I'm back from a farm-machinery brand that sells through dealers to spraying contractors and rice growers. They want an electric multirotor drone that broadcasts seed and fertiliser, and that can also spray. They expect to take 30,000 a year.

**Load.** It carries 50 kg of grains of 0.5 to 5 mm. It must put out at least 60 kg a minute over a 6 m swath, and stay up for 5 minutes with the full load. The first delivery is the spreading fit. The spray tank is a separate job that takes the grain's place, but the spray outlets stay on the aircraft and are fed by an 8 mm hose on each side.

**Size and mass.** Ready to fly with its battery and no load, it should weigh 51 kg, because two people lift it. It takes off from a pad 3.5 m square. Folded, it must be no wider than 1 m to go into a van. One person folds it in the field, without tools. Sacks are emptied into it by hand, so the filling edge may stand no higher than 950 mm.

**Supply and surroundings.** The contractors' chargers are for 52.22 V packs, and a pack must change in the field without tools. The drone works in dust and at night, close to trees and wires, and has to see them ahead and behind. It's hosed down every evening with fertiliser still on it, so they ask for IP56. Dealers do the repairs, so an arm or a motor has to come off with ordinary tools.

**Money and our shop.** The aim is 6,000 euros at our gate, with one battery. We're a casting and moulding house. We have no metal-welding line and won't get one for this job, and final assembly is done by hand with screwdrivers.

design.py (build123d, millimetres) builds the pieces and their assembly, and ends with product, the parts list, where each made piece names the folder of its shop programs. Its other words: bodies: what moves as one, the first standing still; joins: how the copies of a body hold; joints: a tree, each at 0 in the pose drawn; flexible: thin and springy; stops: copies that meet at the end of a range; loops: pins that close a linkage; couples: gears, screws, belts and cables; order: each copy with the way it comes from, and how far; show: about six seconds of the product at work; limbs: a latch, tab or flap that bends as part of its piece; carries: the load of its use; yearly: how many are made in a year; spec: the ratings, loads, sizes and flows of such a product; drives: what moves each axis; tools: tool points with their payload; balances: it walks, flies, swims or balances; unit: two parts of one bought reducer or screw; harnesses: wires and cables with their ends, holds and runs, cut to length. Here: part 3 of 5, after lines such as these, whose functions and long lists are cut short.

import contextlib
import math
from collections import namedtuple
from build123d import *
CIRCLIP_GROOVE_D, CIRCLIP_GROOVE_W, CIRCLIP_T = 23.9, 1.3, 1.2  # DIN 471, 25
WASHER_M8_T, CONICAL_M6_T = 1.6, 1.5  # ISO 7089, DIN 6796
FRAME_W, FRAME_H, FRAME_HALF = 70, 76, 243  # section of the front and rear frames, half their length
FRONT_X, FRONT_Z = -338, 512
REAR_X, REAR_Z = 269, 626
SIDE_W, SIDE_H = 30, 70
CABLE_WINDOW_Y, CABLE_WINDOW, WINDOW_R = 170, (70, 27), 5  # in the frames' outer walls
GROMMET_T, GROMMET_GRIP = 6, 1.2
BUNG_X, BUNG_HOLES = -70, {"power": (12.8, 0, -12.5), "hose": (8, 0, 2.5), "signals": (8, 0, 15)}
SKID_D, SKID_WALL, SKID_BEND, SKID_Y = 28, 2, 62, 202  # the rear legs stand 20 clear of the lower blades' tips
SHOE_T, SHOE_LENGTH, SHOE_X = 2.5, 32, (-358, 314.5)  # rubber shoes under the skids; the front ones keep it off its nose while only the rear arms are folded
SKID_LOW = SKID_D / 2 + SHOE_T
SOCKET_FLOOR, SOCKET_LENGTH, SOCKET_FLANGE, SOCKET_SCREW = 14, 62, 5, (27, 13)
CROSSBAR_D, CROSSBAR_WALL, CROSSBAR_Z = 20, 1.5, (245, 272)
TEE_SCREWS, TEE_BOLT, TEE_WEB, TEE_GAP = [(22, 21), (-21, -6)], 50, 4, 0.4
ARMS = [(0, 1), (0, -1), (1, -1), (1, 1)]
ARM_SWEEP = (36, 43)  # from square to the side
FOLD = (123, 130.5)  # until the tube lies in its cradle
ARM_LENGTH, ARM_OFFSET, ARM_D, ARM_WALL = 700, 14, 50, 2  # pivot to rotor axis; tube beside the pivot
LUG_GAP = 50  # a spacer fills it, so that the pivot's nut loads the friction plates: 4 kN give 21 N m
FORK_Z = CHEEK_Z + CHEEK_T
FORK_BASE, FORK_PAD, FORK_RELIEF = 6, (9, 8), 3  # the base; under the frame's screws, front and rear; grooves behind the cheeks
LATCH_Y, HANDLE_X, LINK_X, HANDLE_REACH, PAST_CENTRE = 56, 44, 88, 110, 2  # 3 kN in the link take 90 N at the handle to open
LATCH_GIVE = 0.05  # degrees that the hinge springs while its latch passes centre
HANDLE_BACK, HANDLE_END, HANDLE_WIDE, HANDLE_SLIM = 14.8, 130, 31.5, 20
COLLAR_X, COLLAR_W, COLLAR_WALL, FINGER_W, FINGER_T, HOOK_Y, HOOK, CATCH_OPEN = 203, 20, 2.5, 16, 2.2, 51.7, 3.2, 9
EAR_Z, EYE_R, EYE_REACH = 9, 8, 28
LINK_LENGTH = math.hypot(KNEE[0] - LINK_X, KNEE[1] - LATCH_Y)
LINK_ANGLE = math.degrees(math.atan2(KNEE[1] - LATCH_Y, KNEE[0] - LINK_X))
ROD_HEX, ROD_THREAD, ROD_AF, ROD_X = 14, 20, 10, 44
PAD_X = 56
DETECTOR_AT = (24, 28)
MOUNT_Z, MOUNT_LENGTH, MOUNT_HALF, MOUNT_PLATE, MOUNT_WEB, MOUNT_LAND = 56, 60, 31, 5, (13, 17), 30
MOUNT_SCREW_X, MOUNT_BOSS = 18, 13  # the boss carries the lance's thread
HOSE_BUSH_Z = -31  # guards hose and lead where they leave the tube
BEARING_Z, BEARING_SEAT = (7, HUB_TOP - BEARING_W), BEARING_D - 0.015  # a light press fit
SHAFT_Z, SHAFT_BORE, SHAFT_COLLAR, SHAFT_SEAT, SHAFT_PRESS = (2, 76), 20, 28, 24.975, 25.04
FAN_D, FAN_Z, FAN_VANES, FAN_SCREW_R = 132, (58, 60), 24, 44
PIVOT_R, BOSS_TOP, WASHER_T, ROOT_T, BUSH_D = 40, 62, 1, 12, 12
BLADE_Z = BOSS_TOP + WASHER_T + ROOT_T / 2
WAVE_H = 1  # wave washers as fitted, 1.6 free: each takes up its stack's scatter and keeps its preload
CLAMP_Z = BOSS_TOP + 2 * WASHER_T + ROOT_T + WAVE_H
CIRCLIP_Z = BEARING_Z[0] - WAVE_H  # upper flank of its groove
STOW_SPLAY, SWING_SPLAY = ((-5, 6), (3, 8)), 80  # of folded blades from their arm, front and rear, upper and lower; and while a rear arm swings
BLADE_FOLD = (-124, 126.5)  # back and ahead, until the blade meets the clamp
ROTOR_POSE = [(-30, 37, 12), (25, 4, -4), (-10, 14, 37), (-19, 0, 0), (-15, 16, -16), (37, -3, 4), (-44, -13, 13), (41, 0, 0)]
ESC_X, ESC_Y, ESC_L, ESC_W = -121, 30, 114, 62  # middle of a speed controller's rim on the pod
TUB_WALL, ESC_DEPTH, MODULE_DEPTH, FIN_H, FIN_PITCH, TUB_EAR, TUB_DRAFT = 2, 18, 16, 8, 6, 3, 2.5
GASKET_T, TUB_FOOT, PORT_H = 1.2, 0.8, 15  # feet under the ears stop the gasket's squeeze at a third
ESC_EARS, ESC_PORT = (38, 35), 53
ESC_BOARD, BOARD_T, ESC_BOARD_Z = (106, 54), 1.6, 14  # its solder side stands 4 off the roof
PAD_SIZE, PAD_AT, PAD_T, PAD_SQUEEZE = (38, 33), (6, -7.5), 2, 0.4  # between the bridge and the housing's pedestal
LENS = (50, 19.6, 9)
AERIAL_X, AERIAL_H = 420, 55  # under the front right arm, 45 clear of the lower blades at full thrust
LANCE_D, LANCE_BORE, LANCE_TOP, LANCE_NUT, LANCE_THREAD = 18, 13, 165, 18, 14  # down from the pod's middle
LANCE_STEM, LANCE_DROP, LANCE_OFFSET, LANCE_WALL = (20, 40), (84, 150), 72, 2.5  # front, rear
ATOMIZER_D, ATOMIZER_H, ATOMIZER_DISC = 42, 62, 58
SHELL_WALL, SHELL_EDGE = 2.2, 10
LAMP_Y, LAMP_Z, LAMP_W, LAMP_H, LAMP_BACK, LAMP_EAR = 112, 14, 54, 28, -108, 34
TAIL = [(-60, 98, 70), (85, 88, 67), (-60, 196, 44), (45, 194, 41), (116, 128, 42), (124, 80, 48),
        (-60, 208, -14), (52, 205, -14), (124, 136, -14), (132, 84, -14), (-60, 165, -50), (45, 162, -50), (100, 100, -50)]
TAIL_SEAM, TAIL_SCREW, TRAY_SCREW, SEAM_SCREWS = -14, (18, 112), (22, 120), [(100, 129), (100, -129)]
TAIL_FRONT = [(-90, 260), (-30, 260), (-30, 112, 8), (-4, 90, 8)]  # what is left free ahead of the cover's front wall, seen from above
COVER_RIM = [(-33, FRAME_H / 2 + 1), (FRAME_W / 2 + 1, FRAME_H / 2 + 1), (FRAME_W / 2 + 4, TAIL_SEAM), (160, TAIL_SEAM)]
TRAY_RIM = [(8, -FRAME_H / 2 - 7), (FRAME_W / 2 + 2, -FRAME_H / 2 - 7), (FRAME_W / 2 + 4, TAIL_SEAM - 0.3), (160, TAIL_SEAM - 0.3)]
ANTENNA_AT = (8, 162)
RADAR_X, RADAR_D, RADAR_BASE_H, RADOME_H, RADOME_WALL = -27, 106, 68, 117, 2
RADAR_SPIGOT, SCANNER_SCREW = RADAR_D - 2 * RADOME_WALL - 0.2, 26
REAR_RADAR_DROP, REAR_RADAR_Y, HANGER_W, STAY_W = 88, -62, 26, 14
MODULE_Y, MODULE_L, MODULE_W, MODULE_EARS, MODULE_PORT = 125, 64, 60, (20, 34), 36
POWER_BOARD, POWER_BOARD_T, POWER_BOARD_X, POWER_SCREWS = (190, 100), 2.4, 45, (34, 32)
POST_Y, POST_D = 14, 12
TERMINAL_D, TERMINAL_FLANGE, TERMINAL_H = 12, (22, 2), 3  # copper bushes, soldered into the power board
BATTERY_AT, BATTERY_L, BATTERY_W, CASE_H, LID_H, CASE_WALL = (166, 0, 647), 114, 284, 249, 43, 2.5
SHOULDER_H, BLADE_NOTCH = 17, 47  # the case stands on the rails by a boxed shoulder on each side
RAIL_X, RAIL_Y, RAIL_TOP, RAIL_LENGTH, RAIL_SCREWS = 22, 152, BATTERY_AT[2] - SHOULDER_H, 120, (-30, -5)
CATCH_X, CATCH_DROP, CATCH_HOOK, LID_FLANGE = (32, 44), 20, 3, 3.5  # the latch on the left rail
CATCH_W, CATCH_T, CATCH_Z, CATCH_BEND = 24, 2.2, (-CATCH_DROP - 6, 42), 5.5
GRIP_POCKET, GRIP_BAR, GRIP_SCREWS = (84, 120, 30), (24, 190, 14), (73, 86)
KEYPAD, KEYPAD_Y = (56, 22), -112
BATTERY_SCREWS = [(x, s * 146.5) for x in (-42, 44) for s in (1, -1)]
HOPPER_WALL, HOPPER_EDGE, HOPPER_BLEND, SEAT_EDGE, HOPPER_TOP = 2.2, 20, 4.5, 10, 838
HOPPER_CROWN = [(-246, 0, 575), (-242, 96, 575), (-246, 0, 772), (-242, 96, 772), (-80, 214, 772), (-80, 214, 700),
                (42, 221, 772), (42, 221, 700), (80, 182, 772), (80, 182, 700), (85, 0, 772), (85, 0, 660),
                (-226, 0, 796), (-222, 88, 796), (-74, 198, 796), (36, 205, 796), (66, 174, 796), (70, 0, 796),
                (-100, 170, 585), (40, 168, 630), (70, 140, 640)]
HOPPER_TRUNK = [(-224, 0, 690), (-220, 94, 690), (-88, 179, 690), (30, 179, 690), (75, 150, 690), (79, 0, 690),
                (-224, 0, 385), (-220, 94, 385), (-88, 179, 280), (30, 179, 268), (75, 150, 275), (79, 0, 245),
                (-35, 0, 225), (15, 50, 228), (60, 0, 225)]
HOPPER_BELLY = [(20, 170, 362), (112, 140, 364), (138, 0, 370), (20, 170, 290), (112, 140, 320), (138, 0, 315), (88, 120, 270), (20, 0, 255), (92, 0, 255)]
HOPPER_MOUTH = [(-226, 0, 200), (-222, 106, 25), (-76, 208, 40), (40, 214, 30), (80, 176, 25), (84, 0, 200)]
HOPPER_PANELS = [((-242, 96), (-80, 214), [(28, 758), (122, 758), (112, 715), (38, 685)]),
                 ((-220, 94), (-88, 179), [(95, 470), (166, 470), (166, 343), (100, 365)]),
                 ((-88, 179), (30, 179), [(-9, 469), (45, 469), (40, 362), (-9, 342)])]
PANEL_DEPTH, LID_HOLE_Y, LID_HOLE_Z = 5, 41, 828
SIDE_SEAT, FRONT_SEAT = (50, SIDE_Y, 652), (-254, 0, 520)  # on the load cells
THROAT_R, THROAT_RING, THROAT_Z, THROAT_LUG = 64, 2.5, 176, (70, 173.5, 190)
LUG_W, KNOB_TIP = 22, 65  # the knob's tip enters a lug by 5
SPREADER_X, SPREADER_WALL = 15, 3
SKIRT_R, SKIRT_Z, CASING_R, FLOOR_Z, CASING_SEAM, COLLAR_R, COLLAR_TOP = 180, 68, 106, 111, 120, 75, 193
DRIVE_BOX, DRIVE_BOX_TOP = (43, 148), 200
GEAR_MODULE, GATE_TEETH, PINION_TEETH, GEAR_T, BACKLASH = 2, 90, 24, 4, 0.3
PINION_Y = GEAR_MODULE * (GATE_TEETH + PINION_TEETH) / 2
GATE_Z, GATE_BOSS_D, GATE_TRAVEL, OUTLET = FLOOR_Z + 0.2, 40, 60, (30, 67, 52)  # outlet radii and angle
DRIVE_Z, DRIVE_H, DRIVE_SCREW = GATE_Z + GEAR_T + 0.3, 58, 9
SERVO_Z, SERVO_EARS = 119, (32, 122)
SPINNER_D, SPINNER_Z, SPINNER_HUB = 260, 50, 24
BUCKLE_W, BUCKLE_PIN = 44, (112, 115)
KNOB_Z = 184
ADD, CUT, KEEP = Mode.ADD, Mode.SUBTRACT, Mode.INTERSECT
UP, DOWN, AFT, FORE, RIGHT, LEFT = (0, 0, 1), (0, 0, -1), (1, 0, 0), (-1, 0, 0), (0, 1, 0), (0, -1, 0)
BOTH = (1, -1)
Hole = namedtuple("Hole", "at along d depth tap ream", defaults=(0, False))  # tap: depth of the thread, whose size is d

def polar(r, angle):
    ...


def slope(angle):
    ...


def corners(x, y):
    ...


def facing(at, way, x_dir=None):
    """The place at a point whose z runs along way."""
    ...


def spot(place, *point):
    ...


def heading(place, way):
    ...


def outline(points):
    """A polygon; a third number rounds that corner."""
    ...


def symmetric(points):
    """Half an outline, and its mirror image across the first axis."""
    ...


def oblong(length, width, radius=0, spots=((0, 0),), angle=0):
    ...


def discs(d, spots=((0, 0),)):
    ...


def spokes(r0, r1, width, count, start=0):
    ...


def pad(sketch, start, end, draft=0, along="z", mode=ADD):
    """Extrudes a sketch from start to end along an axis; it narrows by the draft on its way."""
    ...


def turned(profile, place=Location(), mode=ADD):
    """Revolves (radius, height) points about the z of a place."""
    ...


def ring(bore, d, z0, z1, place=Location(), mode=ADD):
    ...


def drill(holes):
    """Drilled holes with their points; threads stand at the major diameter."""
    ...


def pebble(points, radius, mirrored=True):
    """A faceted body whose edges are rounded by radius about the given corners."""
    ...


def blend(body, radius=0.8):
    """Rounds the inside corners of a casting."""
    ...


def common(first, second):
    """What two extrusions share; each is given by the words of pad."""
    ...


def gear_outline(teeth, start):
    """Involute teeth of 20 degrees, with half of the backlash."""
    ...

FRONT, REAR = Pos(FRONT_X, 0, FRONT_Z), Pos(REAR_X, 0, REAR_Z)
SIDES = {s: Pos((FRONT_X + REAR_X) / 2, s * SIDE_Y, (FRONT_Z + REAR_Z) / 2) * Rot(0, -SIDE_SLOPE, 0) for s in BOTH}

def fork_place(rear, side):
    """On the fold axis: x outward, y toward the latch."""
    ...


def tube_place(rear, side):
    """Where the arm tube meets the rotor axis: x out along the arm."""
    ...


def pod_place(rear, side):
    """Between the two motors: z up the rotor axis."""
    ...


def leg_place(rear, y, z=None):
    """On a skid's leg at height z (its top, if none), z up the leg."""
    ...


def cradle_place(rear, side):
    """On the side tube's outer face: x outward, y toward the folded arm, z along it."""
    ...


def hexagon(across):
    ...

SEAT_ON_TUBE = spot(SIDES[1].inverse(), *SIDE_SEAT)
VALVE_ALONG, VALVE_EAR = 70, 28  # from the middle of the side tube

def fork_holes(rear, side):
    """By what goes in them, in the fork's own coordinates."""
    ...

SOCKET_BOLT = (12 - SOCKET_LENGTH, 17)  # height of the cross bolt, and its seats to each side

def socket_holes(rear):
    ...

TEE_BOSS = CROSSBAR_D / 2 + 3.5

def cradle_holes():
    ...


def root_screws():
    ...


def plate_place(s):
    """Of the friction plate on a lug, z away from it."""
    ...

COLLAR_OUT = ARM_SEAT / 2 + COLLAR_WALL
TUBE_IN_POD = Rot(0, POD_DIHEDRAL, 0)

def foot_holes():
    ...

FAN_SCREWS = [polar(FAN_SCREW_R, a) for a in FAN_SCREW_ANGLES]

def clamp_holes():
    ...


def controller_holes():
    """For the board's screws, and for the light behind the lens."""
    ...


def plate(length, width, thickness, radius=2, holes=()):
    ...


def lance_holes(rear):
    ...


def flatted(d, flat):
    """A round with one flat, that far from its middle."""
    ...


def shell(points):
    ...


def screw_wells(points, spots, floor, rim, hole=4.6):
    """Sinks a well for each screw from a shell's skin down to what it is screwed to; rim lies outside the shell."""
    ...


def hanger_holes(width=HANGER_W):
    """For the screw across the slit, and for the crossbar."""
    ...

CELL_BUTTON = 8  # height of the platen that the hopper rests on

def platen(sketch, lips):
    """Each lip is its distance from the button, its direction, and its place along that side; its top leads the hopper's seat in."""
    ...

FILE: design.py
def make_front_load_cell():
    """Out from the front frame's inner wall."""
    x, z = FRONT_SEAT[0] - FRONT_X - FRAME_W / 2, FRONT_SEAT[2] - FRONT_Z - CELL_BUTTON
    with BuildPart() as cell:
        pad(oblong(48, 26, 3, [(0, -8)]), 0, 5, along="x")
        pad(outline([(0, z), (x + 9, z, 2), (x + 9, z - 18), (0, z - 18)]), -11, 11, along="y")
        pad(oblong(20, 8, 3.9, [(24, z - 9)]), -11, 11, along="y", mode=CUT)
        add(Pos(x, 0, z) * platen(oblong(16, 71, spots=[(-3, 0)]), [(35.5, 90 * s, 3 * s) for s in BOTH]))
        pad(discs(4.5, [(18, -4), (-18, -4)]), 0, 5, along="x", mode=CUT)
    return cell.part


# ================================================================ tail and supply
def tail_body(inset):
    """The cover's outside, or the room within it."""
    with BuildSketch() as front:
        add(outline(symmetric(TAIL_FRONT)))
        if inset:
            offset(amount=inset, kind=Kind.INTERSECTION)
    with BuildPart() as body:
        add(pebble(TAIL, SHELL_EDGE - inset))
        pad(front.sketch, 90, 30, 2, mode=CUT)
    return body.part


def make_tail_cover():
    with BuildPart() as cover:
        add(tail_body(0))
        add(tail_body(SHELL_WALL), mode=CUT)
        pad(outline([(-32, 100), *COVER_RIM, (160, 100)]), -300, 300, along="y", mode=KEEP)
        screw_wells(TAIL, [(TAIL_SCREW[0], s * TAIL_SCREW[1]) for s in BOTH], FRAME_H / 2, 90)
        screw_wells(TAIL, SEAM_SCREWS, TAIL_SEAM, 70, 3.3)
        pad(discs(51, [(ANTENNA_AT[0], s * ANTENNA_AT[1]) for s in BOTH]), 90, 45, 1, mode=CUT)
    return cover.part


def make_tail_tray():
    with BuildPart() as bosses:
        pad(discs(7, SEAM_SCREWS), -60, TAIL_SEAM, 0.55)
        add(pebble(TAIL, SHELL_EDGE - SHELL_WALL / 2), mode=KEEP)
        pad(discs(2.4, SEAM_SCREWS), TAIL_SEAM, TAIL_SEAM - 12, 0.5, mode=CUT)
    with BuildPart() as tray:
        add(shell(TAIL))
        pad(outline([(9, -80), *TRAY_RIM, (160, -80)]), -300, 300, along="y", mode=KEEP)
        screw_wells(TAIL, [(TRAY_SCREW[0], s * TRAY_SCREW[1]) for s in BOTH], -FRAME_H / 2, -70)
        add(bosses.part)
    return tray.part


def make_positioning_antenna():
    with BuildPart() as antenna:
        turned([(0, 0), (24, 0), (23, 33, 2), (18, 34), (17, 57, 3), (0, 57)])
        pad(oblong(46, 12, 4, [(0, -22)]), 0, 3)
        pad(discs(3.4, [(18, -22), (-18, -22)]), 0, 3, mode=CUT)
    return antenna.part


def make_power_board():
    return plate(*POWER_BOARD, POWER_BOARD_T, 3, [(4.3, corners(*POWER_SCREWS)), (TERMINAL_D + 0.2, [(POST_Y, 0), (-POST_Y, 0)])])


def make_board_terminal():
    """Its flange lies on the post and its barrel stands proud of the board, so that the screw clamps no laminate."""
    with BuildPart() as terminal:
        ring(6.4, TERMINAL_FLANGE[0], -TERMINAL_FLANGE[1], 0)
        ring(6.4, TERMINAL_D, 0, TERMINAL_H)
    return terminal.part


POST_LENGTH = POWER_BOARD_X + FRAME_W / 2 - TERMINAL_FLANGE[1]


def post_holes():
    return [Hole((0, 0, 0), UP, 6, 16, 12), Hole((0, 0, POST_LENGTH), DOWN, 6, 16, 12)]


def make_bus_post():
    with BuildPart() as post:
        pad(hexagon(POST_D), 0, POST_LENGTH)
        drill(post_holes())
    return post.part


CONTACTS = [(y, -12) for y in (-15, -5, 5, 15)]


def make_battery_connector():
    """On the rear frame's inner wall: blades toward the battery, two M6 studs behind."""
    with BuildPart() as connector:
        pad(oblong(80, 48, 4, [(0, -6)]), 0, -4, along="x")
        pad(oblong(2, 22, spots=CONTACTS), -4, -24, along="x")
        pad(discs(6, [(POST_Y, 0), (-POST_Y, 0)]), 0, 9, along="x")
        pad(discs(4.5, [(34, 0), (-34, 0)]), 0, -4, along="x", mode=CUT)
    return connector.part


RAIL_FOOT = REAR_X - FRAME_W / 2 - BATTERY_AT[0]


def rail_section():
    """About the battery's middle in x and the rail's web in y."""
    lip = RAIL_X - 6
    return outline([(lip, -7), (lip + 3, -7), (lip + 3, 0), (lip + 9, 0), (lip + 9, -7), (lip + 12, -7), (lip + 12, 0), (RAIL_FOOT, 0, 1),
                    (RAIL_FOOT, 30), (RAIL_FOOT - 4, 30), (RAIL_FOOT - 4, 3, 3), (lip, 3, 1)])


def rail_holes():
    """At both ends, so that one rail serves either side."""
    holes = [Hole((RAIL_FOOT - 4, 20, s * (RAIL_LENGTH / 2 + REAR_Z + z - RAIL_TOP)), AFT, 4.5, 5) for s in BOTH for z in RAIL_SCREWS]
    return holes + [Hole((x, 3, s * (RAIL_LENGTH / 2 - CATCH_DROP)), LEFT, 3, 6, 4.5) for s in BOTH for x in CATCH_X]


def make_battery_rail():
    with BuildPart() as rail:
        pad(rail_section(), -RAIL_LENGTH / 2, RAIL_LENGTH / 2)
        drill(rail_holes())
    return rail.part


def make_battery_catch():
    """From the rail's upper outer edge. Its square hook locks over the lid's flange until a thumb pushes its tip aside; it holds 450 N."""
    z = SHOULDER_H + LID_FLANGE + 0.3
    hook = outline([(0, z), (-CATCH_HOOK, z + 0.05), (-CATCH_HOOK, z + 1.5), (0, z + 9)])
    with BuildPart() as catch:
        pad(oblong(CATCH_W, CATCH_Z[1] - CATCH_Z[0], 3, [(0, sum(CATCH_Z) / 2)]), CATCH_T, 0, 1, "y")
        add(common((hook, -CATCH_W, CATCH_W, 0, "x"), (oblong(CATCH_W - 2, 200), 0, -CATCH_HOOK, 1, "y")))
        pad(discs(3.4, [(x - sum(CATCH_X) / 2, -CATCH_DROP) for x in CATCH_X]), 0, CATCH_T, 1, "y", CUT)
    return catch.part


def make_battery_case():
    back = BATTERY_L / 2
    with BuildPart() as room:
        pad(oblong(BATTERY_L - 2 * CASE_WALL, BATTERY_W - 2 * CASE_WALL, 7.5), 0, CASE_WALL - CASE_H, 0.6)
        pad(oblong(40 + 2 * CASE_WALL, 56 + 2 * CASE_WALL, 5.5, [(back, 0)]), -CASE_H, -BLADE_NOTCH, 0.6, mode=CUT)
    with BuildPart() as case:
        pad(oblong(BATTERY_L, BATTERY_W, 10), 0, -CASE_H, 0.6)
        pad(oblong(4.4, 2 * RAIL_Y - 1, spots=[(RAIL_X, 0)]), 0, -SHOULDER_H - RAIL_LENGTH, 0.55)  # runs in the rails
        pad(oblong(31, 2 * RAIL_Y + 6, 2, [(27.5, 0)]), 0, -SHOULDER_H, 0.6)
        for width, x in ((5.2, 17.1), (6.8, 27.8), (6.8, 37.2)):
            pad(oblong(width, 10, 1, [(x, s * (BATTERY_W / 2 + 5.2)) for s in BOTH]), 0, 3.5 - SHOULDER_H, 1, mode=CUT)
        pad(oblong(5.4, BATTERY_W + 3, spots=[(x, 0) for x in (-28, -14, 0)]), 0, 22 - CASE_H, 0.55)
        pad(oblong(6.4, BATTERY_W + 15.4, 3, [(x, 0) for x, _ in BATTERY_SCREWS[::2]]), 0, -SHOULDER_H, 1)
        pad(oblong(40, 56, 3, [(back, 0)]), -CASE_H, -BLADE_NOTCH, 0.6, mode=CUT)  # way for the blades
        pad(oblong(40, 60, spots=[(back, 0)]), 0, -BLADE_NOTCH, 1, mode=CUT)
        add(room.part, mode=CUT)
        pad(discs(2.4, BATTERY_SCREWS), 0, 3 - SHOULDER_H, 0.5, mode=CUT)
    return case.part


GRIP_SPOTS = [(0, s * y) for s in BOTH for y in GRIP_SCREWS]


def make_battery_lid():
    length, width, depth = GRIP_POCKET
    with BuildPart() as room:
        pad(oblong(BATTERY_L - 2 * CASE_WALL, BATTERY_W - 2 * CASE_WALL, 7.5), 0, LID_H - CASE_WALL, 3)
        pad(oblong(length + 2 * CASE_WALL, width + 2 * CASE_WALL, 8.5), LID_H, LID_H - depth - CASE_WALL, 3, mode=CUT)
    with BuildPart() as lid:
        pad(oblong(BATTERY_L, BATTERY_W, 10), 0, LID_H, 3)
        pad(oblong(BATTERY_L - 12, 2 * RAIL_Y + 6, 4), 0, LID_FLANGE, 1)
        pad(oblong(2.4, 2 * RAIL_Y + 2, spots=[(x, 0) for x in (-28, -11, 6, 23)]), LID_FLANGE, LID_H - 22, 0.6)
        pad(oblong(length, width, 6), LID_H, LID_H - depth, 3, mode=CUT)  # for the fingers, under the handle
        add(room.part, mode=CUT)
        pad(discs(3.3, BATTERY_SCREWS), LID_FLANGE, 0, 1, mode=CUT)
        pad(discs(4.6, GRIP_SPOTS), LID_H - CASE_WALL, LID_H, 1, mode=CUT)
        pad(oblong(KEYPAD[0] + 0.6, KEYPAD[1] + 0.6, 6, [(0, KEYPAD_Y)]), LID_H - CASE_WALL, LID_H, 1, mode=CUT)
        pad(discs(12, [(0, -KEYPAD_Y)]), LID_H - CASE_WALL, LID_H, 1, mode=CUT)  # for the vent
    return lid.part


def make_battery_vent():
    """Up and down from the lid's top."""
    with BuildPart() as vent:
        turned([(0, -5), (6, -5), (6, 0), (9, 0), (9, 3), (8, 4), (0, 4)])
    return vent.part


def make_battery_handle():
    """A ribbed bar across the lid's pocket."""
    width, length, height = GRIP_BAR
    with BuildPart() as bar:
        pad(oblong(width, length, 5), height, 0, 3)
        fillet(bar.faces().sort_by(Axis.Z)[0].edges(), 3)
        pad(oblong(width - 6, length / 7 - 3.2, 2, [(0, (length - 2.8) / 7 * k) for k in range(-3, 4)]), height, 3, 3, mode=CUT)
        pad(discs(4.6, GRIP_SPOTS), 3, 0, 1, mode=CUT)
    return bar.part


def make_cell_stack():
    floor, back, top = CASE_WALL - CASE_H, BATTERY_L / 2, LID_H - GRIP_POCKET[2] - CASE_WALL
    with BuildPart() as stack:
        pad(oblong(103, 272, 8), floor, floor + 4)
        pad(oblong(102, 18, 3, [(0, 19 * (k - 6.5)) for k in range(14)]), floor + 4, -3)
        pad(oblong(100, 268, 8), -3, top)
        pad(oblong(46, 63, spots=[(back, 0)]), floor, -BLADE_NOTCH, mode=CUT)
        pad(oblong(20, 58, spots=[(back - 10, 0)]), -BLADE_NOTCH, 0)
        pad(oblong(30, 2, spots=[(back, y) for y, _ in CONTACTS]), -BLADE_NOTCH, -SHOULDER_H - 3, mode=CUT)
        pad(oblong(*KEYPAD, 5.7, [(0, KEYPAD_Y)]), top, LID_H)
        pad(discs(14, [(-16, KEYPAD_Y)]), LID_H, LID_H + 1)  # power button
        pad(oblong(4, 8, 1, [(x, KEYPAD_Y) for x in range(0, 22, 7)]), LID_H, LID_H + 0.5)  # charge lights
    return stack.part


def make_hose_valve():
    """Down from the side tube. The spray tank's hose goes onto the inlet below, free while the hopper is in; one goes on to each lance."""
    with BuildPart() as valve:
        pad(oblong(2 * VALVE_EAR + 10, 14, 5), 0, -3)
        pad(discs(18), -3, -30)
        ring(5, 13, -22, 22, facing((0, 0, -20), AFT))
        ring(8, 12, -40, -30)
        pad(discs(4.5, [(VALVE_EAR, 0), (-VALVE_EAR, 0)]), 0, -3, mode=CUT)
    return valve.part

# ================================================================ hopper
def mouth(inset):
    with BuildSketch() as sketch:
        add(outline(symmetric(HOPPER_MOUTH)))
        if inset:
            offset(amount=-inset)
    return sketch.sketch


def hopper_panel(a, b, points, side, radius):
    way = (Vector(b) - Vector(a)).normalized()
    out = Vector(-way.Y, way.X)
    body = [Vector(*a, z) + way * u + out * (2 * HOPPER_EDGE - PANEL_DEPTH + deep) for u, z in points for deep in (0, 10)]
    return pebble([(p.X, side * p.Y, p.Z) for p in body], radius, mirrored=False)


def hopper_skin(inset):
    """The hopper's outside, or the room that lies inset within it."""
    (sx, sy, sz), (fx, _, fz), r = SIDE_SEAT, FRONT_SEAT, SEAT_EDGE
    bulges = [pebble(HOPPER_TRUNK, HOPPER_EDGE - inset), pebble(HOPPER_BELLY, HOPPER_EDGE - inset),
              pebble([(sx + x, sy + 1, z) for x in (-22, 2) for z in (sz + r, 720)], r - inset),
              pebble([(fx + x, 24, fz + r + z) for x in (-4, 40) for z in (0, 2)], r - inset),
              pad(mouth(inset), 790, HOPPER_TOP, mode=Mode.PRIVATE),
              pad(discs(2 * (THROAT_R - THROAT_RING - inset), [(SPREADER_X, 0)]), THROAT_Z, 260, mode=Mode.PRIVATE)]
    with BuildPart() as skin:
        add(pebble(HOPPER_CROWN, HOPPER_EDGE - inset))
        for bulge in bulges:
            add(bulge)
            blend(skin.part, HOPPER_BLEND + inset)
        for a, b, points in HOPPER_PANELS:
            add([hopper_panel(a, b, points, side, HOPPER_EDGE + inset) for side in BOTH], mode=CUT)
    return skin.part


def lid_holes():
    return [Hole((HOPPER_MOUTH[0][0], s * LID_HOLE_Y, LID_HOLE_Z), AFT, 6, 5) for s in BOTH]


def make_hopper():
    with BuildPart() as hopper:
        add(hopper_skin(0))
        add(hopper_skin(HOPPER_WALL), mode=CUT)
        drill(lid_holes())
    return hopper.part


def make_throat_ring():
    """Its lip is hot-plate welded onto the throat's trimmed end. Its two lugs are the spreader's bayonet, each with a notch for the knob's tip."""
    (lug_r, low, high), neck = THROAT_LUG, THROAT_R - THROAT_RING
    with BuildPart() as collar:
        pad(discs(2 * THROAT_R), high, low, 0.6)
        pad(oblong(LUG_W, 2 * lug_r, 2), high, low, 0.6)
        pad(discs(3, corners(7.1, lug_r - 4.2)), low, high - 6, 1, mode=CUT)
        pad(oblong(6.6, 10, spots=[(0, s * (KNOB_TIP + 5)) for s in BOTH]), low, high, 0.55, mode=CUT)
        turned([(0, high), (neck + 0.4, high), (neck + 0.1, THROAT_Z), (neck - HOPPER_WALL, THROAT_Z), (neck - HOPPER_WALL - 0.1, low), (0, low)], mode=CUT)
    return collar.part


def make_rim_seal():
    with BuildPart() as seal:
        pad(mouth(HOPPER_WALL - 0.55), -16, 0)
        pad(mouth(0), 0, 2)  # lies on the rim
        pad(mouth(HOPPER_WALL + 3), -16, 2, mode=CUT)
    return seal.part


# ================================================================ spreader
def outlets(angle):
    r0, r1, span = OUTLET
    with BuildSketch() as sketch:
        for a in (angle, angle + 180):
            add(outline([polar(2, a), polar(2 * r1, a - span / 2), polar(2 * r1, a + span / 2)]))
        Circle(r1, mode=KEEP)
        Circle(r0, mode=CUT)
        fillet(sketch.vertices(), 3)
    return sketch.sketch


def drive_box(inset):
    half, end = DRIVE_BOX
    return oblong(2 * (half - inset), end - 78 - 2 * inset, 8 - inset, [(0, (end + 78) / 2)])


SERVO_POSTS = [(s * SERVO_EARS[0], SERVO_EARS[1]) for s in BOTH]


def skirt_holes():
    return [Hole((x, y, BUCKLE_PIN[1]), (0, -math.copysign(1, y), 0), 3, 5.5) for x, y in corners(BUCKLE_PIN[0], BUCKLE_W / 2 + 4.5)]


def make_spreader_skirt(cast=False):
    w, under = SPREADER_WALL, FLOOR_Z - SPREADER_WALL
    with BuildPart() as skirt:
        turned([(0, SKIRT_Z), (SKIRT_R, SKIRT_Z), (SKIRT_R - 0.2, SKIRT_Z + 5), (CASING_R + 0.3, under), (CASING_R, CASING_SEAM), (0, CASING_SEAM)])
        with BuildPart(mode=Mode.PRIVATE) as ribs:
            pad(spokes(100, SKIRT_R - 2, 2.8, 12), SKIRT_Z + 2, 115, 0.6)
            turned([(0, SKIRT_Z), (SKIRT_R, SKIRT_Z), (SKIRT_R, SKIRT_Z + 6.5), (CASING_R, under + 2.5), (0, under + 2.5)], mode=KEEP)
        add(ribs.part)
        pad(drive_box(-0.4), 80, CASING_SEAM, 0.6)
        pad(oblong(2 * BUCKLE_PIN[0] + 9, 4.3, spots=[(0, s * (BUCKLE_W / 2 + 2.6)) for s in BOTH]), 98, CASING_SEAM, 0.6)
        turned([(0, SKIRT_Z), (SKIRT_R - 2.4, SKIRT_Z), (SKIRT_R - 2.6, SKIRT_Z + 3.4), (CASING_R - 5.5, under), (0, under)], mode=CUT)
        pad(drive_box(w - 0.6), SKIRT_Z, under, 0.6, mode=CUT)
        pad(discs(2 * (CASING_R - w)), CASING_SEAM, FLOOR_Z, 1, mode=CUT)
        pad(drive_box(w), CASING_SEAM, FLOOR_Z, 1, mode=CUT)
        pad(spokes(CASING_R - 10, CASING_R - 1, 2.6, 4, 25), FLOOR_Z, CASING_SEAM, 0.6)
        pad(spokes(CASING_R - 9, CASING_R - w - 0.3, 2.2, 4, 25), CASING_SEAM, CASING_SEAM + 5, 0.6)  # locate the body
        pad(discs(GATE_BOSS_D), FLOOR_Z, DRIVE_Z, 0.6)
        pad(discs(GATE_BOSS_D - 5), under, DRIVE_Z - w, 1, mode=CUT)
        pad(discs(6.4, SERVO_POSTS), FLOOR_Z, SERVO_Z, 1)
        pad(discs(2.5, SERVO_POSTS), SERVO_Z, FLOOR_Z - 0.5, 0.5, mode=CUT)
        pad(outlets(0), FLOOR_Z, under, 2, mode=CUT)
        pad(discs(13), DRIVE_Z, DRIVE_Z - w, 1, mode=CUT)
        pad(discs(4.6, corners(DRIVE_SCREW, DRIVE_SCREW)), DRIVE_Z, DRIVE_Z - w, 1, mode=CUT)
        if not cast:
            drill(skirt_holes())
    return skirt.part


CATCH = (88, 163)  # outer top edge of the ridges that the buckles snap over
KNOB_SEAT, INSERT_PROUD = COLLAR_R + 1.6, 0.4
BOX_FACE = facing((0, DRIVE_BOX[1], CASING_SEAM), (0, 1, slope(0.6)), FORE) * Pos(0, 40, 0)
SPREADER_UNIT_SCREWS = corners(30, 32)
SPREADER_SOCKETS = [(-37, -14, 11, 12), (-37, 16, 11, 8), (37, -14, 11, 8)]  # supply, servo, motor: mouth and diameter


LEAD_COVER = facing((DRIVE_BOX[0], 0, CASING_SEAM), (1, 0, slope(0.6)), RIGHT) * Pos(117, 52, 0)
COVER_SCREWS, COVER_HOLE, COVER_T = [(-6, 17), (4, -17), (19, -5)], (8, 4), 2.5
DRIVE_LEAD = Rot(0, 0, 135) * facing((THROAT_LUG[0], 0, 128), AFT)  # where the drive's lead leaves the funnel


def spreader_body_holes():
    unit = [Hole(spot(BOX_FACE, x, y, 0), heading(BOX_FACE, DOWN), 2.5, 7) for x, y in SPREADER_UNIT_SCREWS]
    cover = [Hole(spot(LEAD_COVER, *at, 0), heading(LEAD_COVER, DOWN), d, 5) for d, spots in ((2.4, COVER_SCREWS), (8, [COVER_HOLE])) for at in spots]
    return unit + cover + [Hole((0, -KNOB_SEAT, KNOB_Z), RIGHT, 7, 8), Hole(DRIVE_LEAD.position, heading(DRIVE_LEAD, UP), 8, 38)]


def make_lead_cover():
    """A ribbed plate that closes round the servo's lead."""
    with BuildPart() as cover:
        pad(outline([(-32, 0, 6), (-6, 25, 6), (28, -4, 6), (4, -25, 6)]), 0, COVER_T, 2)
        pad(oblong(26, 2, 0.9, [(-11, y) for y in (-4, 0, 4)]), COVER_T, 7, 2)
        pad(discs(9, [COVER_HOLE]), COVER_T, 7, 2)
        pad(discs(4, [COVER_HOLE]), 7, 0, 0.6, mode=CUT)
        pad(discs(3.3, COVER_SCREWS), COVER_T, 0, 1, mode=CUT)
    return cover.part


def make_spreader_body(cast=False):
    bore = THROAT_LUG[0] + 1
    with BuildPart() as funnel:
        turned([(0, DRIVE_Z + 0.2), (bore + 3, DRIVE_Z + 0.2), (bore + 3.6, 175), (0, 175)])
    with BuildPart() as room:
        turned([(0, CASING_SEAM), (CASING_R - SPREADER_WALL, CASING_SEAM), (CASING_R - 3.2, 132), (COLLAR_R + 1.2, 166.8), (0, 166.8)])
        pad(drive_box(SPREADER_WALL), CASING_SEAM, DRIVE_BOX_TOP - SPREADER_WALL, 0.6)
        pad(oblong(7, 13, 2, [(x, DRIVE_BOX[1]) for x, _ in SPREADER_UNIT_SCREWS[:2]]), DRIVE_BOX_TOP, CASING_SEAM, 0.6, mode=CUT)  # ribs for the controller's screws
    with BuildPart() as body:
        turned([(0, CASING_SEAM), (CASING_R, CASING_SEAM), (CASING_R - 0.2, 133), (COLLAR_R + 0.3, 172), (COLLAR_R, COLLAR_TOP), (0, COLLAR_TOP)])
        pad(drive_box(0), CASING_SEAM, DRIVE_BOX_TOP, 0.6)
        pad(oblong(3, 24, spots=[(s * (CATCH[0] - 1.2), 0) for s in BOTH]), 150, CATCH[1], 1)
        pad(oblong(14, 8, 2, [(0, 3.8 - KNOB_SEAT)]), 164, COLLAR_TOP, 0.6)
        add(room.part, mode=CUT)
        add(funnel.part)
        turned([(0, DRIVE_Z), (bore + 0.8, DRIVE_Z), (bore, THROAT_LUG[2]), (THROAT_R + 0.4, THROAT_LUG[2]), (THROAT_R + 0.3, COLLAR_TOP), (0, COLLAR_TOP)], mode=CUT)
        pad(oblong(2 * bore - 1, 26, 3), THROAT_LUG[2] - 0.5, COLLAR_TOP, 1, mode=CUT)  # the throat's lugs pass here
        rib = (THROAT_R + bore + 2) / 2  # ribs centre the throat, and end the quarter turn with a notch before the knob
        pad(oblong(2.6, 9, spots=[(-s * (LUG_W / 2 + 1.4), s * (rib - 0.7)) for s in BOTH]), THROAT_LUG[2] + 1, THROAT_LUG[1], 0.55)
        pad(oblong(9, 2.6, spots=[(-s * (rib - 1.6), s * 16.5) for s in BOTH]), THROAT_LUG[2] + 1, THROAT_LUG[1], 0.55)
        if not cast:
            drill(spreader_body_holes())
    return body.part


def make_buckle():
    (x, z), (cx, cz) = BUCKLE_PIN, CATCH
    strap = outline([(x - 2, z + 2), (x + 1, z + 2), (CASING_R + 4, 135), (cx + 2.6, cz + 3), (cx - 6, cz + 3), (cx - 6, cz + 0.8), (cx - 3.4, cz - 1.4),
                     (cx - 2.55, cz - 1.4), (cx - 2.55, cz), (cx + 0.8, cz), (CASING_R + 1, 134)])
    with BuildPart() as buckle:
        for s in BOTH:
            pad(strap, 0, s * BUCKLE_W / 2, 0.55, "y")
            pad(discs(8, [BUCKLE_PIN]), 0, s * BUCKLE_W / 2, 0.55, "y")
        for s in BOTH:
            pad(discs(3.6, [BUCKLE_PIN]), s * BUCKLE_W / 2, 0, 0.55, "y", CUT)
    return buckle.part


def make_spreader_controller():
    with BuildPart() as unit:
        pad(oblong(70, 74, 4), 0, 3)
        pad(oblong(50, 70, 4), 3, 16)
        pad(oblong(50, 1.6, spots=[(0, y) for y in range(-30, 31, 6)]), 16, 25)
        for x, y, z, d in SPREADER_SOCKETS:
            pad(discs(d, [(y, z)]), x / 2, x, along="x")
        pad(discs(3.2, SPREADER_UNIT_SCREWS), 0, 4, mode=CUT)
    return unit.part


def make_lock_knob():
    """From its tip."""
    with BuildPart() as knob:
        turned([(0, 0), (2.4, 0), (3, 0.6), (3, 20), (8, 20), (9, 34), (17, 34), (17, 48, 2), (0, 48)])
        pad(discs(9, [polar(19, 60 * k) for k in range(6)]), 34, 48, mode=CUT)
    return knob.part


def make_gate_wheel():
    with BuildPart() as gate:
        pad(gear_outline(GATE_TEETH, 90), 0, GEAR_T)
        turned([(GATE_BOSS_D / 2 + 4, GEAR_T), (GATE_BOSS_D / 2 + 5, 2.8), (69, 2.8), (70, GEAR_T)], mode=CUT)
        pad(outlets(-GATE_TRAVEL), GEAR_T, 0, 2, mode=CUT)
        pad(discs(GATE_BOSS_D + 0.4), GEAR_T, 0, 0.6, mode=CUT)
    return gate.part


def make_gate_pinion():
    with BuildPart() as pinion:
        pad(gear_outline(PINION_TEETH, 270 + 180 / PINION_TEETH), 0, GEAR_T)
        turned([(6, GEAR_T), (7, 2.5), (17, 2.5), (18, GEAR_T)], mode=CUT)
        pad(discs(11), GEAR_T, 7.5, 1)
        pad(flatted(5.95, 2.5), 0, 7.5, mode=CUT)
    return pinion.part


def make_gate_servo():
    """Up from its face, about its shaft."""
    ears = [(x, y - PINION_Y) for x, y in SERVO_POSTS]
    with BuildPart() as servo:
        pad(oblong(44, 30, 3, [(0, 5)]), 0, 42)
        pad(oblong(2 * SERVO_EARS[0] + 9, 12, 3, [(0, ears[0][1])]), 0, 2.5)
        pad(discs(3.2, ears), 0, 2.5, mode=CUT)
        pad(discs(6.1), 0, 12, mode=CUT)
    return servo.part


def make_servo_shaft():
    with BuildPart() as shaft:
        pad(discs(6), 0, 11.9)
        pad(flatted(6, 2.5), 0, GATE_Z + 0.3 - SERVO_Z)
    return shaft.part


def make_spreader_drive():
    with BuildPart() as drive:
        turned([(6.05, 0), (25, 0), (25, DRIVE_H - 10), (12, DRIVE_H), (6.05, DRIVE_H)])
        pad(discs(4, corners(DRIVE_SCREW, DRIVE_SCREW)), 0, 9, mode=CUT)
    return drive.part


STIRRER_Z, STIRRER_H = DRIVE_Z + DRIVE_H + 1, 14


def make_spreader_shaft():
    with BuildPart() as shaft:
        pad(discs(12), SPINNER_Z + SPINNER_HUB, STIRRER_Z - 20.5)
        pad(flatted(10, 4), SPINNER_Z + 0.5, SPINNER_Z + SPINNER_HUB)
        pad(discs(8), SPINNER_Z - 13, SPINNER_Z + SPINNER_HUB)
    return shaft.part


def make_stirrer_shaft():
    with BuildPart() as shaft:
        pad(discs(12), STIRRER_Z - 20, STIRRER_Z)
        pad(flatted(10, 4), STIRRER_Z, STIRRER_Z + STIRRER_H - 0.5)
        pad(discs(8), STIRRER_Z, STIRRER_Z + STIRRER_H + 13)
    return shaft.part


def make_stirrer():
    with BuildPart() as stirrer:
        pad(discs(16.5), 0, STIRRER_H, 0.6)
        pad(spokes(7, 52, 3.4, 3), 0, STIRRER_H - 2, 1)
        pad(flatted(10.35, 4.2), STIRRER_H, 0, 0.55, mode=CUT)
    return stirrer.part


def make_spinner_disc():
    with BuildPart() as disc:
        pad(discs(SPINNER_D), 0, 2.6, 1)
        pad(discs(16.5), 2.6, SPINNER_HUB, 0.6)
        pad(spokes(7, SPINNER_D / 2 - 1, 2.4, 6), 2.6, 20, 1)
        pad(flatted(10.55, 4.3), SPINNER_HUB, 0, 0.55, mode=CUT)
    return disc.part


# ================================================================ where each copy goes, in the order of assembly
PLACES, BODIES = {}, {"frame": []}
ORDER, JOINS, JOINTS, STOPS, LOOPS, LIMBS, DRIVES = [], [], [], [], [], [], []
OVER = Rot(180, 0, 0)
FRAMES, FORKS = ("Front frame-1", "Rear frame-1"), ("Right front fork", "Left front fork", "Left rear fork", "Right rear fork")
# 48 rpm/V gives 0.2 N m/A: 15 N m at the controller's limit of 77 A, and 2500 rpm unloaded, which the controllers cap at 2030. 101 kg hover at 1510 rpm and 8.3 N m.
# The battery's 345 A give each of the eight drives 43 A without end, which is 10 N m.
ROTOR_DRIVE = {"rated": 10, "peak": 15, "speed": 2030 * 6}
OPEN_STEPS = [ORDER]


def copy(piece, place, body="frame"):
    PLACES.setdefault(piece, []).append(place)
    name = f"{piece}-{len(PLACES[piece])}"
    BODIES.setdefault(body, []).append(name)
    return name


def step(names, *moves):
    """One step of the order; the moves lead from the copy's place outward."""
    rounded = lambda v: [round(c, 5) for c in v]
    way = {"path": [rounded(m) for m in moves]} if len(moves) > 1 else {}
    if len(moves) == 1:
        way = {"from": rounded(Vector(moves[0]).normalized()), "travel": round(Vector(moves[0]).length)}
    OPEN_STEPS[-1].append({"put": names, **way})


def put(piece, place, *moves, body="frame", join=None):
    """Places a copy and brings it in; the moves are in its own coordinates."""
    name = copy(piece, place, body)
    step([name], *(heading(place, m) for m in moves))
    if join:
        JOINS.append([name, *join])
    return name


def fasten(piece, places, body="frame", travel=25, aside=()):
    """Screws or nuts, each brought in along its own axis; from the side, where something stands over it."""
    # Screws in tapped metal are set with blue threadlocker, which no join names
    ways = {}
    for place in places:
        ways.setdefault(tuple(round(c, 4) for c in heading(place, UP)), []).append(copy(piece, place, body))
    for way, names in ways.items():
        step(names, Vector(way) * travel, *aside)


def over(place, holes, lift=0):
    """The places of screws whose heads stand that far off these holes."""
    return [place * facing(Vector(h.at) - Vector(h.along) * lift, -Vector(h.along)) for h in holes]


def behind(place, holes, grip):
    return [place * facing(Vector(h.at) + Vector(h.along) * grip, h.along) for h in holes]


@contextlib.contextmanager
def group(name, *moves):
    """What is put inside is built aside, then brought in as one."""
    OPEN_STEPS.append([])
    yield
    steps = OPEN_STEPS.pop()
    OPEN_STEPS[-1].append({"group": name, "steps": steps})
    step(["@" + name], *moves)


def hinge(name, on, place, moves=None, **more):
    JOINTS.append({"name": name, "type": "hinge", "on": on, "moves": moves or name, "at": place.position, "axis": heading(place, UP), **more})


def driven(name, on, place, by, rating, **more):
    hinge(name, on, place, **more)
    DRIVES.append({"joint": name, "by": by, **rating})


def grommet_place(place, across, up):
    """Of a grommet whose middle lies at that place."""
    return place * facing((0, 0, 0), Vector(across).cross(Vector(up)), across) * Pos(0, 0, -GROMMET_T / 2)


def bolt_to_side_tube(place, holes, grip):
    fasten("Screw M5x45", over(place, holes), travel=46)
    for piece, depth in (("Crush sleeve", 0), ("Washer M5", SIDE_W), ("Locknut M5", SIDE_W + 1)):
        fasten(piece, behind(place, holes, grip + depth), travel=45 - depth)


def build_frame():
    put("Front frame", FRONT)
    for k, (rear, side) in enumerate(ARMS):
        place, holes = fork_place(rear, side), fork_holes(rear, side)
        if k == 2:
            put("Rear frame", REAR, (40, 0, 0))
        fork_copy = put(FORKS[k], place, (60, 0, 0))
        up, out = -side if rear else side, 1 if rear else -1
        put("Fork grommet", grommet_place(place * Pos(-40, 33, 0), RIGHT, (0, 0, up)), (0, 0, 40 * up), join=(fork_copy, "press"))
        window = (REAR if rear else FRONT) * Pos(out * (FRAME_W / 2 - 1), side * CABLE_WINDOW_Y, 0)
        put("Window grommet", grommet_place(window, (0, side, 0), UP), (0, 0, 20 * out * side), join=(FRAMES[rear], "press"))
        fasten("Screw M6x25", over(place, holes["frame"]), travel=28, aside=[heading(place, (120, 0, 0))])
        if not rear:
            put("Side tube", SIDES[side], (0, -side * 60, 0))
        bolt_to_side_tube(place, holes["tube"], FORK_BASE)
    for side in BOTH:
        legs = [leg_place(rear, side * SKID_Y) for rear in (0, 1)]
        with group("right skid" if side > 0 else "left skid", (0, 0, -40)):
            skid = put("Skid", Pos(0, side * SKID_Y, 0))
            for x in SHOE_X:
                put("Skid shoe", Pos(x, side * SKID_Y, SKID_LOW), (0, 0, -25), join=(skid, "glue"))
            for piece, leg in zip(("Front socket", "Rear socket"), legs):
                put(piece, leg, (0, 0, 60))
                fasten("Screw M5x45", [leg * facing((0, side * SOCKET_BOLT[1], SOCKET_BOLT[0]), (0, side, 0))], travel=55)
                fasten("Locknut M5", [leg * facing((0, -side * SOCKET_BOLT[1], SOCKET_BOLT[0]), (0, -side, 0))])
        for rear, leg in enumerate(legs):
            seats = behind(leg, socket_holes(rear)[:4], SOCKET_FLANGE)
            for s, pair in zip(BOTH, (seats[::3], seats[1:3])):
                fasten("Screw M5x10", pair, travel=12, aside=[(s * 20, 0, 0), (0, -side * 80, 0)])
    for rear, side in ARMS:
        cradle = cradle_place(rear, side)
        put("Arm cradle", cradle, (40, 0, 0))
        bolt_to_side_tube(cradle, cradle_holes(), 4)
    for rear in (0, 1):
        bar = leg_place(rear, 0, CROSSBAR_Z[rear])
        tees = [leg_place(rear, s * SKID_Y, CROSSBAR_Z[rear]) * Rot(90 + 90 * s, 0, 0) for s in BOTH]
        with group(f"crossbar {rear + 1}", heading(bar, (-40, 0, 0))):
            crossbar = put("Crossbar", bar)
            if rear:
                build_radar("rear radar", REAR_RADAR, crossbar)
            backs = [put("Tee clamp", tee * Rot(0, 180, 0), (30, 0, 0)) for tee in tees]
        for tee, back, skid in zip(tees, backs, ("Skid-1", "Skid-2")):
            halves = [back, put("Tee clamp", tee, (30, 0, 0))]
            JOINS.extend([half, skid, "clamp"] for half in halves)
            fasten("Screw M4x14", [half * facing((TEE_WEB, *p), AFT) for half in (tee, tee * Rot(0, 180, 0)) for p in TEE_SCREWS])
            fasten("Screw M4x35", [tee * facing((TEE_BOSS, TEE_BOLT, 0), AFT)], travel=45)
            fasten("Locknut M4", [tee * facing((-TEE_BOSS, TEE_BOLT, 0), FORE)])


REAR_RADAR = facing(leg_place(1, REAR_RADAR_Y, CROSSBAR_Z[1]).position - (0, 0, REAR_RADAR_DROP), RIGHT, UP)
NOSE_RADAR = FRONT * Pos(RADAR_X, 0, FRAME_H / 2 + RADAR_BASE_H)


def build_radar(name, place, crossbar=None):
    with group(name, heading(place, (0, 0, 320 if crossbar else 60))):
        base = put("Rear radar base", place, join=(crossbar, "clamp")) if crossbar else put("Nose radar base", place)
        with group(name + " scanner", heading(place, (0, 0, 30))):
            unit = [copy("Radar drive", place), copy("Radar antenna", place, name)]
            step(unit)
        fasten("Screw M3x8", [place * Pos(x, y, -2.5) * OVER for x, y in corners(SCANNER_SCREW, SCANNER_SCREW)])
        radome = put("Radome", place, (0, 0, 130), join=(base, "glue"))
    if crossbar:
        stay = place * Pos(0, 0, RADOME_H) * OVER
        JOINS.append([put("Radar stay", stay, (0, 0, -160), join=(crossbar, "clamp")), radome, "glue"])
        for collar, width in ((place, HANGER_W), (stay, STAY_W)):
            fasten("Screw M4x18", over(collar, hanger_holes(width)[:1], 0.05))
            fasten("Locknut M4", behind(collar, hanger_holes(width)[:1], 10.05))
    driven(name, "frame", place, unit, {"rated": 0.05, "peak": 0.1, "speed": 900 * 6})


def motor_place(k, lower):
    return pod_place(*ARMS[k]) * Rot(180 * lower, 0, 0) * Pos(0, 0, MOUNT_Z)


def hub_place(k, lower):
    return motor_place(k, lower) * Rot(0, 0, ROTOR_POSE[2 * k + lower][0])


def rotor_name(k, lower):
    return f"rotor {k + 1 + 4 * lower}"


def build_motor(k, lower):
    arm, rotor, place, hub = f"arm {k + 1}", rotor_name(k, lower), motor_place(k, lower), hub_place(k, lower)
    with group(f"motor of {rotor}", heading(place, (0, 0, 140))):
        base = put("Motor base", place, body=arm)
        bearings = [[copy("Bearing outer", place * Pos(0, 0, z), arm), copy("Bearing inner", place * Pos(0, 0, z), rotor)] for z in BEARING_Z]
        for rings, way in zip(bearings, (-25, 25)):
            step(rings, heading(place, (0, 0, way)))
            JOINS.append([rings[0], base, "press"])
        stator = put("Stator", place, (0, 0, 45), body=arm, join=(base, "glue"))
        with group(f"bell of {rotor}", heading(place, (0, 0, 55))):
            bell = put("Motor bell", hub, body=rotor)
            shaft = put("Motor shaft", hub, (0, 0, 65), body=rotor, join=(bell, "press"))
            magnets = put("Magnet ring", hub, (0, 0, -55), body=rotor, join=(bell, "glue"))
        # The bearings are pressed in by their outer rings. The shaft slides through the inner rings, wet with retaining compound against creep,
        # which cures while a wave washer preloads them above the rotor's 225 N of thrust.
        JOINS.extend([inner, shaft, "glue"] for _, inner in bearings)
        put("Bearing spring", hub * Pos(0, 0, CIRCLIP_Z), (0, 0, -15), body=rotor)
        put("Circlip", hub * Pos(0, 0, CIRCLIP_Z - CIRCLIP_GROOVE_W + 0.05), (0, 0, -15), body=rotor, join=(shaft, "snap"))
        put("Fan cover", hub, (0, 0, 35), body=rotor)
        fasten("Screw M2x10", [hub * Pos(x, y, FAN_Z[1]) for x, y in FAN_SCREWS], rotor)
        if not lower:
            put("Shaft cap", hub * Pos(0, 0, SHAFT_Z[1]), (0, 0, 15), body=rotor, join=(shaft, "press"))
        put("Motor foot", place, (0, 0, -20), body=arm)
        fasten("Screw M4x14", behind(place, foot_holes()["motor"], MOUNT_PLATE), arm)
    fasten("Screw M5x10", over(place, foot_holes()["mount"]), arm)
    driven(rotor, arm, place * Rot(180 * lower, 0, 0), [stator, magnets], ROTOR_DRIVE)


def rotor_hand(k, lower):
    return -1 if (k + lower) % 2 else 1


def build_blades(k, lower):
    rotor, hub, blades = rotor_name(k, lower), hub_place(k, lower), []
    for j, lag in enumerate(ROTOR_POSE[2 * k + lower][1:]):
        name, pivot = f"{rotor} blade {'ab'[j]}", hub * Rot(0, 0, 180 * j) * Pos(PIVOT_R, 0, 0)
        root = pivot * Pos(0, 0, BLADE_Z) * Rot(0, 0, lag)
        for piece in ("Blade bush", "Blade washer"):
            put(piece, pivot * Pos(0, 0, BOSS_TOP), (0, 0, 25), body=rotor)
        blade_copy = put("CCW blade" if rotor_hand(k, lower) > 0 else "CW blade", root * Rot(180 * lower, 0, 0), (0, 0, 25 - 50 * lower), body=name)
        washer = put("Blade washer", pivot * Pos(0, 0, CLAMP_Z - WAVE_H - WASHER_T), (0, 0, 25), body=rotor)
        put("Blade spring", pivot * Pos(0, 0, CLAMP_Z - WAVE_H), (0, 0, 25), body=rotor)
        ends = sorted(rotor_hand(k, 0) * fold - lag for fold in BLADE_FOLD)
        hinge(name, rotor, root, range=ends, holds_by=[washer, blade_copy])
        blades.append((name, ends, blade_copy))
    clamp = put("Blade clamp", hub * Pos(0, 0, CLAMP_Z), (0, 0, 70), body=rotor)
    fasten("Washer M8", over(hub * Pos(0, 0, CLAMP_Z), clamp_holes()), rotor)
    fasten("Blade bolt", over(hub * Pos(0, 0, CLAMP_Z), clamp_holes(), WASHER_M8_T), rotor, 45)  # ends 1.6 inside the bell, 3.6 over the coils
    STOPS.extend({"joint": name, "at": end, "between": [b, clamp]} for name, ends, b in blades for end in ends)


def controller_place(k, lower):
    return tube_place(*ARMS[k]) * Rot(180 * lower, 0, 0) * facing((ESC_X, ESC_Y, 0), RIGHT, AFT)


def build_arm(k):
    (rear, side), arm = ARMS[k], f"arm {k + 1}"
    root, tip, pod = fork_place(rear, side) * Rot(0, 0, ARM_SWEEP[rear]), tube_place(rear, side), pod_place(rear, side)
    fork_copy = FORKS[k] + "-1"
    handle, link = f"handle {k + 1}", f"link {k + 1}"
    lever, eye = root * Pos(HANDLE_X, LATCH_Y, 0) * Rot(0, 0, -PAST_CENTRE), root * Pos(LINK_X, LATCH_Y, 0) * Rot(0, 0, LINK_ANGLE)
    knee = eye * Pos(LINK_LENGTH, 0, 0)
    with group(arm, heading(root, (80, 0, 0))):
        tube = put("Arm tube" if rear else ("Right front tube", "Left front tube")[k], tip, body=arm)
        put("Arm bung", grommet_place(tip * Pos(BUNG_X, 0, 0), RIGHT, UP), (0, 0, 120), body=arm, join=(tube, "press"))
        root_copy = put("Arm root", root, (-90, 0, 0), body=arm, join=(tube, "glue"))
        fasten("Screw M4x8", over(root, root_screws()), arm)
        plates = [put("Friction plate", root * plate_place(s), (0, 0, 15), body=arm, join=(root_copy, "press")) for s in BOTH]
        put("Pivot spacer", root * Pos(0, 0, -LUG_GAP / 2), (-40, 0, 0), body=arm, join=(root_copy, "glue"))  # lined up on a pin while it cures
        collar = put("Arm collar", root * Pos(COLLAR_X, ARM_OFFSET, 0), (550, 0, 0), body=arm, join=(tube, "glue"))
        with group(f"latch {k + 1}", heading(root, (-3, 0, 0)), heading(root, (0, 40, 0))):
            handle_copy = put("Latch handle", lever, body=handle)
            put("Handle sleeve", lever, (35, 0, 0), body=handle, join=(handle_copy, "press"))
            bumper = put("Latch pad", lever * facing((PAD_X, HANDLE_BACK - 3, 0), RIGHT), (0, 0, -30), body=handle, join=(handle_copy, "glue"))
            put("Rod shaft", knee, (0, 0, 50), body=link)
            put("Latch rod", eye * facing((ROD_X, 0, 0), AFT, UP), (0, 0, -20), body=link)
            put("Jam nut", eye * facing((EYE_REACH, 0, 0), AFT, UP), (0, 0, -20), body=link)
            eye_copy = put("Latch eye", eye, (-18, 0, 0), (0, -30, 0), body=link)
        put("Link pin", eye * Pos(0, 0, -13), (0, 0, 50), body=arm, join=(root_copy, "press"))
        mount = put("Motor mount", pod, spot(TUBE_IN_POD, 70, 0, 0), body=arm, join=(tube, "glue"))
        fasten("Screw M4x8", [tip * facing((MOUNT_SCREW_X, s * MOUNT_LAND, 0), (0, s, 0)) for s in BOTH], arm)
        put("Hose bush", pod * Pos(0, 0, HOSE_BUSH_Z), (0, 0, -45), body=arm, join=(mount, "press"))
        put("Lance shaft", motor_place(k, 1) * Pos(0, 0, -MOUNT_PLATE), (0, 0, 20), body=arm)
        for lower in (0, 1):
            build_motor(k, lower)
        boxes = [controller_place(k, lower) for lower in (0, 1)]
        brackets = [put("Controller bracket", box * Pos(0, 0, -TUB_FOOT), (0, 0, 45), body=arm, join=(tube, "clamp")) for box in boxes]
        fasten("Screw M3x40", [box * Pos(0, ESC_EARS[1], -TUB_FOOT) for box in boxes], arm, 50)
        for lower, box in enumerate(boxes):
            put("Controller gasket", box * Pos(0, 0, -TUB_FOOT), (0, 0, 30), body=arm, join=(brackets[lower], "glue"))
            with group(f"controller of {rotor_name(k, lower)}", heading(box, (0, 0, 30))):
                housing = put("Controller housing", box, body=arm)
                put("Thermal pad", box * Pos(*PAD_AT, ESC_BOARD_Z), (0, 0, -25), body=arm, join=(housing, "glue"))
                with group(f"board of {rotor_name(k, lower)}", heading(box, (0, 0, -25))):
                    board = put("Controller board", box * Pos(0, 0, ESC_BOARD_Z) * OVER, body=arm)
                    header = put("Controller header", box, (0, 0, -20), body=arm, join=(board, "solder"))
                JOINS.append([header, housing, "glue"])  # a bead of sealant
                fasten("Screw M2x5", over(box, controller_holes()[:-1], BOARD_T), arm)
                put("Controller lens", box * Pos(-ESC_L / 2, 0, 0) * Rot(0, TUB_DRAFT - 90, 0) * Pos(LENS[1] / 2 + 0.1, 0, 0), (0, 0, 15), body=arm, join=(housing, "glue"))
            fasten("Screw M3x10", [box * Pos(x, y, TUB_EAR) for x, y in corners(*ESC_EARS)], arm)
        if k == 0:
            put("Aerial", tip * Pos(AERIAL_X - ARM_LENGTH, 0, -ARM_D / 2) * OVER, (0, 0, 15), body=arm, join=(tube, "glue"))
    flip = Rot(180 * (heading(root, UP).Z < 0), 0, 0)  # bolts go in from above
    fasten("Pivot bolt", [root * flip * Pos(0, 0, FORK_Z)], travel=100)
    fasten("Locknut M10", [root * flip * Pos(0, 0, -FORK_Z) * OVER])
    below = side if rear else -side
    switch = root * Pos(*DETECTOR_AT, below * FORK_Z) * flip * OVER
    put("Arm detector", switch, (0, 0, 20))
    fasten("Screw M3x8", [switch * Pos(0, 0, 3)])
    fasten("Screw M6x85", [lever * flip * Pos(0, 0, FORK_Z)], travel=95)
    fasten("Locknut M6", [lever * flip * Pos(0, 0, -FORK_Z) * OVER])
    hinge(f"fold {k + 1}", "frame", root * OVER, arm, holds_by=[plates[0], fork_copy], range=[-LATCH_GIVE, FOLD[rear]], after=stowed(k))
    hinge(handle, "frame", lever)
    # Half open, the friction plates hold the linkage. Shut, it lies past centre on its pad, under the safety catch.
    LIMBS.append({"name": f"catch {k + 1}", "of": collar, "box": [[-HOOK - 1, COLLAR_OUT + 0.5, -FINGER_W], [FINGER_T + 1, HOOK_Y + 15, FINGER_W]],
                  "at": spot(root, COLLAR_X + FINGER_T / 2, ARM_OFFSET + COLLAR_OUT + 0.5, 0), "axis": heading(root, DOWN), "range": [0, CATCH_OPEN]})
    hinge(f"latch {k + 1}", handle, knee, link, range=[0, knee_opening(FOLD[rear])], after=stowed(k), holds_by=[plates[1], fork_copy])
    LOOPS.append({"between": [link, arm], "at": eye.position, "axis": heading(eye, UP)})
    STOPS.append({"joint": f"latch {k + 1}", "at": 0, "between": [eye_copy, bumper]})
    STOPS.append({"joint": f"latch {k + 1}", "at": knee_opening(FOLD[rear]), "between": [tube, f"Arm cradle-{k + 1}"]})


def knee_opening(fold):
    """How far the link swings out of the handle while the arm folds by that angle."""
    span = (spot(Rot(0, 0, -fold), LINK_X, LATCH_Y, 0) - (HANDLE_X, LATCH_Y, 0)).length
    between = math.acos((HANDLE_REACH ** 2 + LINK_LENGTH ** 2 - span ** 2) / (2 * HANDLE_REACH * LINK_LENGTH))
    return math.floor(10 * (math.degrees(between) - LINK_ANGLE - PAST_CENTRE)) / 10


def blades_folded(k, splay=None):
    """The joint values that lay an arm's blades together in pairs, back along it."""
    (rear, side), values = ARMS[k], {}
    for lower in (0, 1):
        rotor, (angle, lag_a, lag_b), way = rotor_name(k, lower), ROTOR_POSE[2 * k + lower], 1 - 2 * lower
        values[rotor] = 90 + (splay or STOW_SPLAY[rear][lower]) * (side if rear else -side) - way * angle
        values[f"{rotor} blade a"], values[f"{rotor} blade b"] = way * 90 - lag_a, -way * 90 - lag_b
    return values


def stowed(k):
    """What goes before an arm folds: its catch, the blades on its side, and for a rear arm the front arm."""
    front, rear = sorted((k, 3 - k))
    return {f"catch {k + 1}": CATCH_OPEN} | blades_folded(front) | blades_folded(rear, SWING_SPLAY) | ({f"latch {front + 1}": knee_opening(FOLD[0])} if k == rear else {})


def atomizer_place(k):
    return pod_place(*ARMS[k]) * Pos(-LANCE_OFFSET, 0, -LANCE_TOP - LANCE_DROP[ARMS[k][0]])

def build_lance(k):
    rear, arm, name = ARMS[k][0], f"arm {k + 1}", f"atomizer {k + 1}"
    top, unit = pod_place(*ARMS[k]) * Pos(0, 0, -LANCE_TOP), atomizer_place(k)
    disc = unit * Pos(0, 0, -ATOMIZER_H - 1)
    put("Lance nut", top, (0, 0, -45), body=arm)
    put("Rear lance" if rear else "Front lance", top, (0, 0, -25), body=arm)
    parts = [copy("Atomizer", unit, arm), copy("Atomizer rotor", disc, name)]
    step(parts, heading(unit, (0, 0, -25)))
    fasten("Screw M3x8", over(top, lance_holes(rear)[1:], -0.22), arm)
    put("Atomizer disc", disc, (0, 0, -20), body=name)
    fasten("Locknut M4", [disc * Pos(0, 0, -6) * OVER], name)
    driven(name, arm, disc, parts, {"rated": 0.1, "peak": 0.2, "speed": 14000 * 6})


def valve_place(side):
    return SIDES[side] * Pos(VALVE_ALONG, 0, -SIDE_H / 2)


def side_cell_place(side):
    return SIDES[side] * Pos(SEAT_ON_TUBE.X, 0, SIDE_H / 2)


POWER_PLACE = REAR * facing((POWER_BOARD_X, 0, 0), AFT, RIGHT)
TRAY_PLACE = FRONT * facing((-FRAME_W / 2, 0, 0), FORE, LEFT)
MODULES = {s: FRONT * Pos(0, s * MODULE_Y, FRAME_H / 2 + TUB_FOOT) * Rot(0, 0, 180) for s in BOTH}
SIDE_CELLS = {1: "Side load cell", -1: "Left load cell"}
SCALE_PLACE = FRONT * Pos(0, 95, -FRAME_H / 2) * OVER
LAMPS = {s: FRONT * Pos(LAMP_BACK, s * LAMP_Y, LAMP_Z) * Rot(90 - 90 * s, 0, 0) for s in BOTH}
